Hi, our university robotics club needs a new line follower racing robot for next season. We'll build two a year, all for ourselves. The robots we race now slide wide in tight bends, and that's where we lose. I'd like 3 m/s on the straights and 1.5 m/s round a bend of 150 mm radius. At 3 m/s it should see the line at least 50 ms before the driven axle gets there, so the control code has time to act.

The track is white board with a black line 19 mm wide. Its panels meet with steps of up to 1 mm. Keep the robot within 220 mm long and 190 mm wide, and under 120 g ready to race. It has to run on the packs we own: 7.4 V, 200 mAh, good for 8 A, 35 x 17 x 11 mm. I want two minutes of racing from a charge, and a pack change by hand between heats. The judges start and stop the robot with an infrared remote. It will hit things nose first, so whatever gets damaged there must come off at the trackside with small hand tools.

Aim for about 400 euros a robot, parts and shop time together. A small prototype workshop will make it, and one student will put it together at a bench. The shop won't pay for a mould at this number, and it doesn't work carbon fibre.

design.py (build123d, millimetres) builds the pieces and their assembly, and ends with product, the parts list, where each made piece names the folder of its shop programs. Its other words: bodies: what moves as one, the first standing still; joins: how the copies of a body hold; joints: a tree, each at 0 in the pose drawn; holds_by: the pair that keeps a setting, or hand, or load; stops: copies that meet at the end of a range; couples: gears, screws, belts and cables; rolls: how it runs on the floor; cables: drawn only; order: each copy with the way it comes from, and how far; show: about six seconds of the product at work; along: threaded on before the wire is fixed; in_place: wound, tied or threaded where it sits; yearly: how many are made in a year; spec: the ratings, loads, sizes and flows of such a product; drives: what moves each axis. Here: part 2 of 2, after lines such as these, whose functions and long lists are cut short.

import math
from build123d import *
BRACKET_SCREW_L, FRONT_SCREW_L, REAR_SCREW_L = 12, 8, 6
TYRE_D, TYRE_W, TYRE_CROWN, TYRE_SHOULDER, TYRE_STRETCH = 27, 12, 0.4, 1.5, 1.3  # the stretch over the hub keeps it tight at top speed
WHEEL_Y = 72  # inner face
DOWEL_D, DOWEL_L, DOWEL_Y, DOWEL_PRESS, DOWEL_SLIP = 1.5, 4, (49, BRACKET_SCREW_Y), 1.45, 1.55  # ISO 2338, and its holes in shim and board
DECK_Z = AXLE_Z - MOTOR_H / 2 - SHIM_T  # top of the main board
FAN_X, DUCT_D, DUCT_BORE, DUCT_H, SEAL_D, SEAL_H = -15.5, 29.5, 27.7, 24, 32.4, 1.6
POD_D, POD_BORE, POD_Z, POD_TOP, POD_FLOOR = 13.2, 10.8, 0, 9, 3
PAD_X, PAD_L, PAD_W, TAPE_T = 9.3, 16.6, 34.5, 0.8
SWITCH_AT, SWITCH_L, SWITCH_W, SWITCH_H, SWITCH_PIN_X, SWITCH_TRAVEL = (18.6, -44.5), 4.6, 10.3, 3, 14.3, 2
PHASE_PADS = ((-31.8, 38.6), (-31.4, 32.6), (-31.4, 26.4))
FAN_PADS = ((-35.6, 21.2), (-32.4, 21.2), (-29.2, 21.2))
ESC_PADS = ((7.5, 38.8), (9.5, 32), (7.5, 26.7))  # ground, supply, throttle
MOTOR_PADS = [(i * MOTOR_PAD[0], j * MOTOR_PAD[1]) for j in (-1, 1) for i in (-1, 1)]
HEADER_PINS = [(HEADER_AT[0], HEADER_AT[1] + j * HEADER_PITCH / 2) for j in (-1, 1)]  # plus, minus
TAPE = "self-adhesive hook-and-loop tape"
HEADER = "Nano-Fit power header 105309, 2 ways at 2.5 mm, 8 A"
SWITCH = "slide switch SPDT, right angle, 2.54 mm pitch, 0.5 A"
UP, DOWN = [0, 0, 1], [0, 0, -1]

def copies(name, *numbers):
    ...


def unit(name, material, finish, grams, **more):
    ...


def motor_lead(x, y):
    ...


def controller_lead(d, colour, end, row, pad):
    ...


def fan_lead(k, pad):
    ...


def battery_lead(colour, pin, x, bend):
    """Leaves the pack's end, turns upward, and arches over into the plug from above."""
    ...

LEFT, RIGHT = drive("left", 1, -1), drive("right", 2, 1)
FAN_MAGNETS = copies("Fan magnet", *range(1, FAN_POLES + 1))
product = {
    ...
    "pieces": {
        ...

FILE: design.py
        "Loop tape": unit(TAPE, "fabric", "black fabric", 0.2),
        # The pack is charged off the robot through a balance lead, which is left off
        "Battery": unit("lithium polymer pack 2S, 7.4 V 200 mAh 40C", "lithium polymer", "black plastic", 13),
        "Battery plug": unit("Nano-Fit power plug 105307, 2 ways, 8 A, with crimp contacts", "PA6", "#ecebe0 plastic", 0.3),
        "Battery header": unit(HEADER, "PA6", "#ecebe0 plastic", 0.28),
        "Header pin": unit(HEADER, "brass", "tin", 0.03),
        "Switch body": unit(SWITCH, "PA6", "#24508f plastic", 0.25),
        "Switch pin": unit(SWITCH, "brass", "gold", 0.02),
        "Switch slider": unit(SWITCH, "acetal (POM)", "white plastic", 0.05),
        "Bracket screw": {"bought": f"ISO7045 M2x{BRACKET_SCREW_L}"},
        "Front screw": {"bought": f"ISO7045 M2x{FRONT_SCREW_L}"},
        "Rear screw": {"bought": f"ISO7045 M2x{REAR_SCREW_L}"},
        "Dowel": {"bought": f"ISO2338 {DOWEL_D}x{DOWEL_L}"},
        "Bracket nut": {"bought": "ISO4032 M2"},
        "Front nut": {"bought": "ISO4032 M2"},
        "Rear nut": {"bought": "ISO4032 M2"},
        "Washer": {"bought": "ISO7089 M2"},
    },
    "bodies": {"chassis": ["Main board-1"], **LEFT["bodies"], **RIGHT["bodies"],
               "fan rotor": ["Fan bell-1", "Fan shaft-1", "Impeller-1", *FAN_MAGNETS], "slider": ["Switch slider-1"]},
    "joins": [
        *[["Cross brace-1", name, "glue"] for name in copies("Boom strip", 1, 2)],
        *LEFT["joins"], *RIGHT["joins"],
        *[[name, "Sensor board-1", "glue"] for name in copies("Skid", 1, 2)],  # epoxy; the screw's head takes the shear
        ["Fan seal-1", "Fan duct-1", "glue"], ["Fan seal-1", "Main board-1", "glue"],
        ["Controller sleeve-1", "Main board-1", "glue"],  # by double-sided tape
        ["Switch body-1", "Main board-1", "glue"],  # epoxy takes the finger's push off the pins
        ["Hook tape-1", "Main board-1", "glue"], ["Loop tape-1", "Battery-1", "glue"],
        ["Socket contacts-1", "Main board-1", "solder"], ["Socket contacts-2", "Sensor board-1", "solder"],
        *[[name, "Main board-1", "solder"] for name in copies("Header pin", 1, 2) + copies("Switch pin", 1, 2, 3)],
        *[["Battery plug-1", name, "press"] for name in copies("Header pin", 1, 2)],  # sprung contacts and a thumb latch
        *[[f"Cable socket-{n}", "Flat cable-1", "press"] for n in (1, 2)],  # wedged by the slide latch, which is drawn shut
    ],
    "joints": [
        *LEFT["joints"], *RIGHT["joints"],
        {"name": "fan", "type": "hinge", "on": "chassis", "moves": "fan rotor", "at": [FAN_X, 0, DECK_Z + POD_TOP], "axis": UP},
        {"name": "power", "type": "slide", "on": "chassis", "moves": "slider", "at": [*SWITCH_AT, DECK_Z + SWITCH_H / 2], "axis": [0, 1, 0],
         "range": [0, SWITCH_TRAVEL], "holds_by": ["Switch slider-1", "Switch body-1"]},
    ],
    "stops": [{"joint": "power", "at": at, "between": ["Switch slider-1", "Switch body-1"]} for at in (0, SWITCH_TRAVEL)],
    "couples": LEFT["couples"] + RIGHT["couples"],
    # The fan's torque is that of 11000 KV at 2.3 A and at 3 A; 50000 rpm under load
    "drives": [*LEFT["drives"], *RIGHT["drives"], {"joint": "fan", "by": ["Fan stator-1", "Fan bell-1"], "rated": 0.002, "peak": 0.0026, "speed": 300000}],
    "rolls": {"along": [-1, 0, 0], "wheels": [["left wheel", "Tyre-1"], ["right wheel", "Tyre-2"]]},
    # Rails
    #   VBAT  7.4 V, 3.5 A running, 6.9 A at most: pack (8 A), plug, header J1, 8 A fuse F1 against shorts, transistor Q1
    #         Q1 conducts only while the slide switch SW1 is on and the monitor U8 finds the pack charged; off, it cuts all three drives
    #   +5V   0.3 A: step-down converter U2; feeds the sensors' emitters and both regulators
    #   +3V3  0.1 A: regulator U3, for the processor U1, the bridges' current limit, the lamps and the remote receiver
    #   +3V3A 5 mA: regulator U4, for the sensors' load resistors
    # Loads
    #   left and right motor: bridges U5 and U6 (DRV8251A, 4.1 A), which limit each to its rated 1.6 A; two leads each from J5 and J6
    #   jammed wheel: each bridge reports its current to an analogue input, and the processor stops a motor that draws over 1 A for a second
    #   fan motor, 3 A: the 6 A controller; its supply, ground and throttle leads from J7, its phases to J8, and from there to the motor's leads at J9
    #   14 line sensors: the flat cable and connector J2, to the processor's analogue inputs
    #   flat pack: under 6.6 V U8 has the processor stop the drives; under 6.4 V it turns Q1 off until there are 7.2 V again, and 13 uA is all that flows
    #   start and stop: remote receiver U7 and the buttons SW2 and SW3, on processor inputs; the processor brakes both bridges and shuts the throttle
    "cables": [
        *[motor_lead(*pad) for pad in MOTOR_PADS],
        *[controller_lead(1.5, colour, -1, row, pad) for colour, row, pad in zip(("#6f8fe0", "black", "#d8382c"), (1, 0, -1), PHASE_PADS)],
        *[controller_lead(1.2, colour, 1, row, pad) for colour, row, pad in zip(("black", "#8c1c1c", "#5a2a20"), (1, 0, -1), ESC_PADS)],
        *[fan_lead(k, pad) for k, pad in enumerate(FAN_PADS)],
        battery_lead("#d8382c", HEADER_PINS[0], PAD_X - 1, 7), battery_lead("black", HEADER_PINS[1], PAD_X - 4, 5),
    ],
    "order": [
        {"put": ["Main board-1"]},
        {"put": ["Cable socket-1", "Socket latch-1", "Socket contacts-1"], "from": UP, "travel": 10},
        {"put": ["Battery header-1", *copies("Header pin", 1, 2)], "from": UP, "travel": 15},
        {"put": ["Switch body-1", "Switch slider-1", *copies("Switch pin", 1, 2, 3)], "from": UP, "travel": 15},
        *LEFT["order"], *RIGHT["order"],
        {"put": ["Fan duct-1", "Impeller-1", "Fan motor base-1", "Fan stator-1", "Fan bell-1", "Fan shaft-1", *copies("Fan bearing", 1, 2), *FAN_MAGNETS], "from": UP, "travel": 30},
        {"put": ["Fan seal-1"], "in_place": "poured"},
        {"put": ["Controller sleeve-1", "Controller board-1"], "from": UP, "travel": 30},
        {"group": "boom", "steps": [{"put": ["Cross brace-1"]}, {"put": copies("Boom strip", 1, 2), "from": UP, "travel": 10}]},
        {"put": ["@boom"], "from": UP, "travel": 35},
        {"put": copies("Rear screw", 1, 2), "from": DOWN, "travel": 15},
        {"put": copies("Washer", 1, 2), "from": UP, "travel": 10},
        {"put": copies("Rear nut", 1, 2), "from": UP, "travel": 10},
        {"group": "sensor bar", "steps": [
            {"put": ["Sensor board-1"]},
            {"put": ["Cable socket-2", "Socket latch-2", "Socket contacts-2"], "from": UP, "travel": 10},
            {"put": copies("Spacer", 1, 2), "from": UP, "travel": 10},
            {"put": copies("Front screw", 1, 2), "from": DOWN, "travel": 15}]},
        {"put": ["@sensor bar"], "from": DOWN, "travel": 20},
        {"put": copies("Front nut", 1, 2), "from": UP, "travel": 10},
        {"put": copies("Skid", 1, 2), "from": DOWN, "travel": 10},
        {"put": ["Flat cable-1", *copies("Stiffener", 1, 2)], "in_place": "threaded"},  # bent into its arch and pushed into the opened connectors
        {"put": ["Hook tape-1", "Loop tape-1"], "from": UP, "travel": 30},
        {"put": ["Battery-1"], "from": UP, "travel": 30},
        {"put": ["Battery plug-1"], "from": UP, "travel": 12},
    ],
    "show": [
        {"move": {"power": SWITCH_TRAVEL}, "seconds": 0.4},
        {"move": {"fan": 1080}, "light": True, "seconds": 0.8},
        {"move": {"left wheel": 120, "right wheel": -120, "fan": 2520}, "seconds": 0.7},
        {"move": {"left wheel": -120, "right wheel": 120, "fan": 4320}, "seconds": 0.9},
        {"move": {"left wheel": 0, "right wheel": 0, "fan": 5760}, "seconds": 0.7},
        {"move": {"roll": 340, "fan": 10800}, "seconds": 2.5, "steady": True},
    ],
    "spec": {"grams": 105, "volts": 7.4, "size": [None, 2 * (WHEEL_Y + TYRE_W), None],
             # Stall torque on a full pack, were the current not limited, and the fan's downforce
             "loads": [*[{"joint": f"{side} wheel", "newton_metres": 0.04} for side in ("left", "right")], {"on": "Fan duct-1", "newtons": 1, "way": DOWN}]},
}
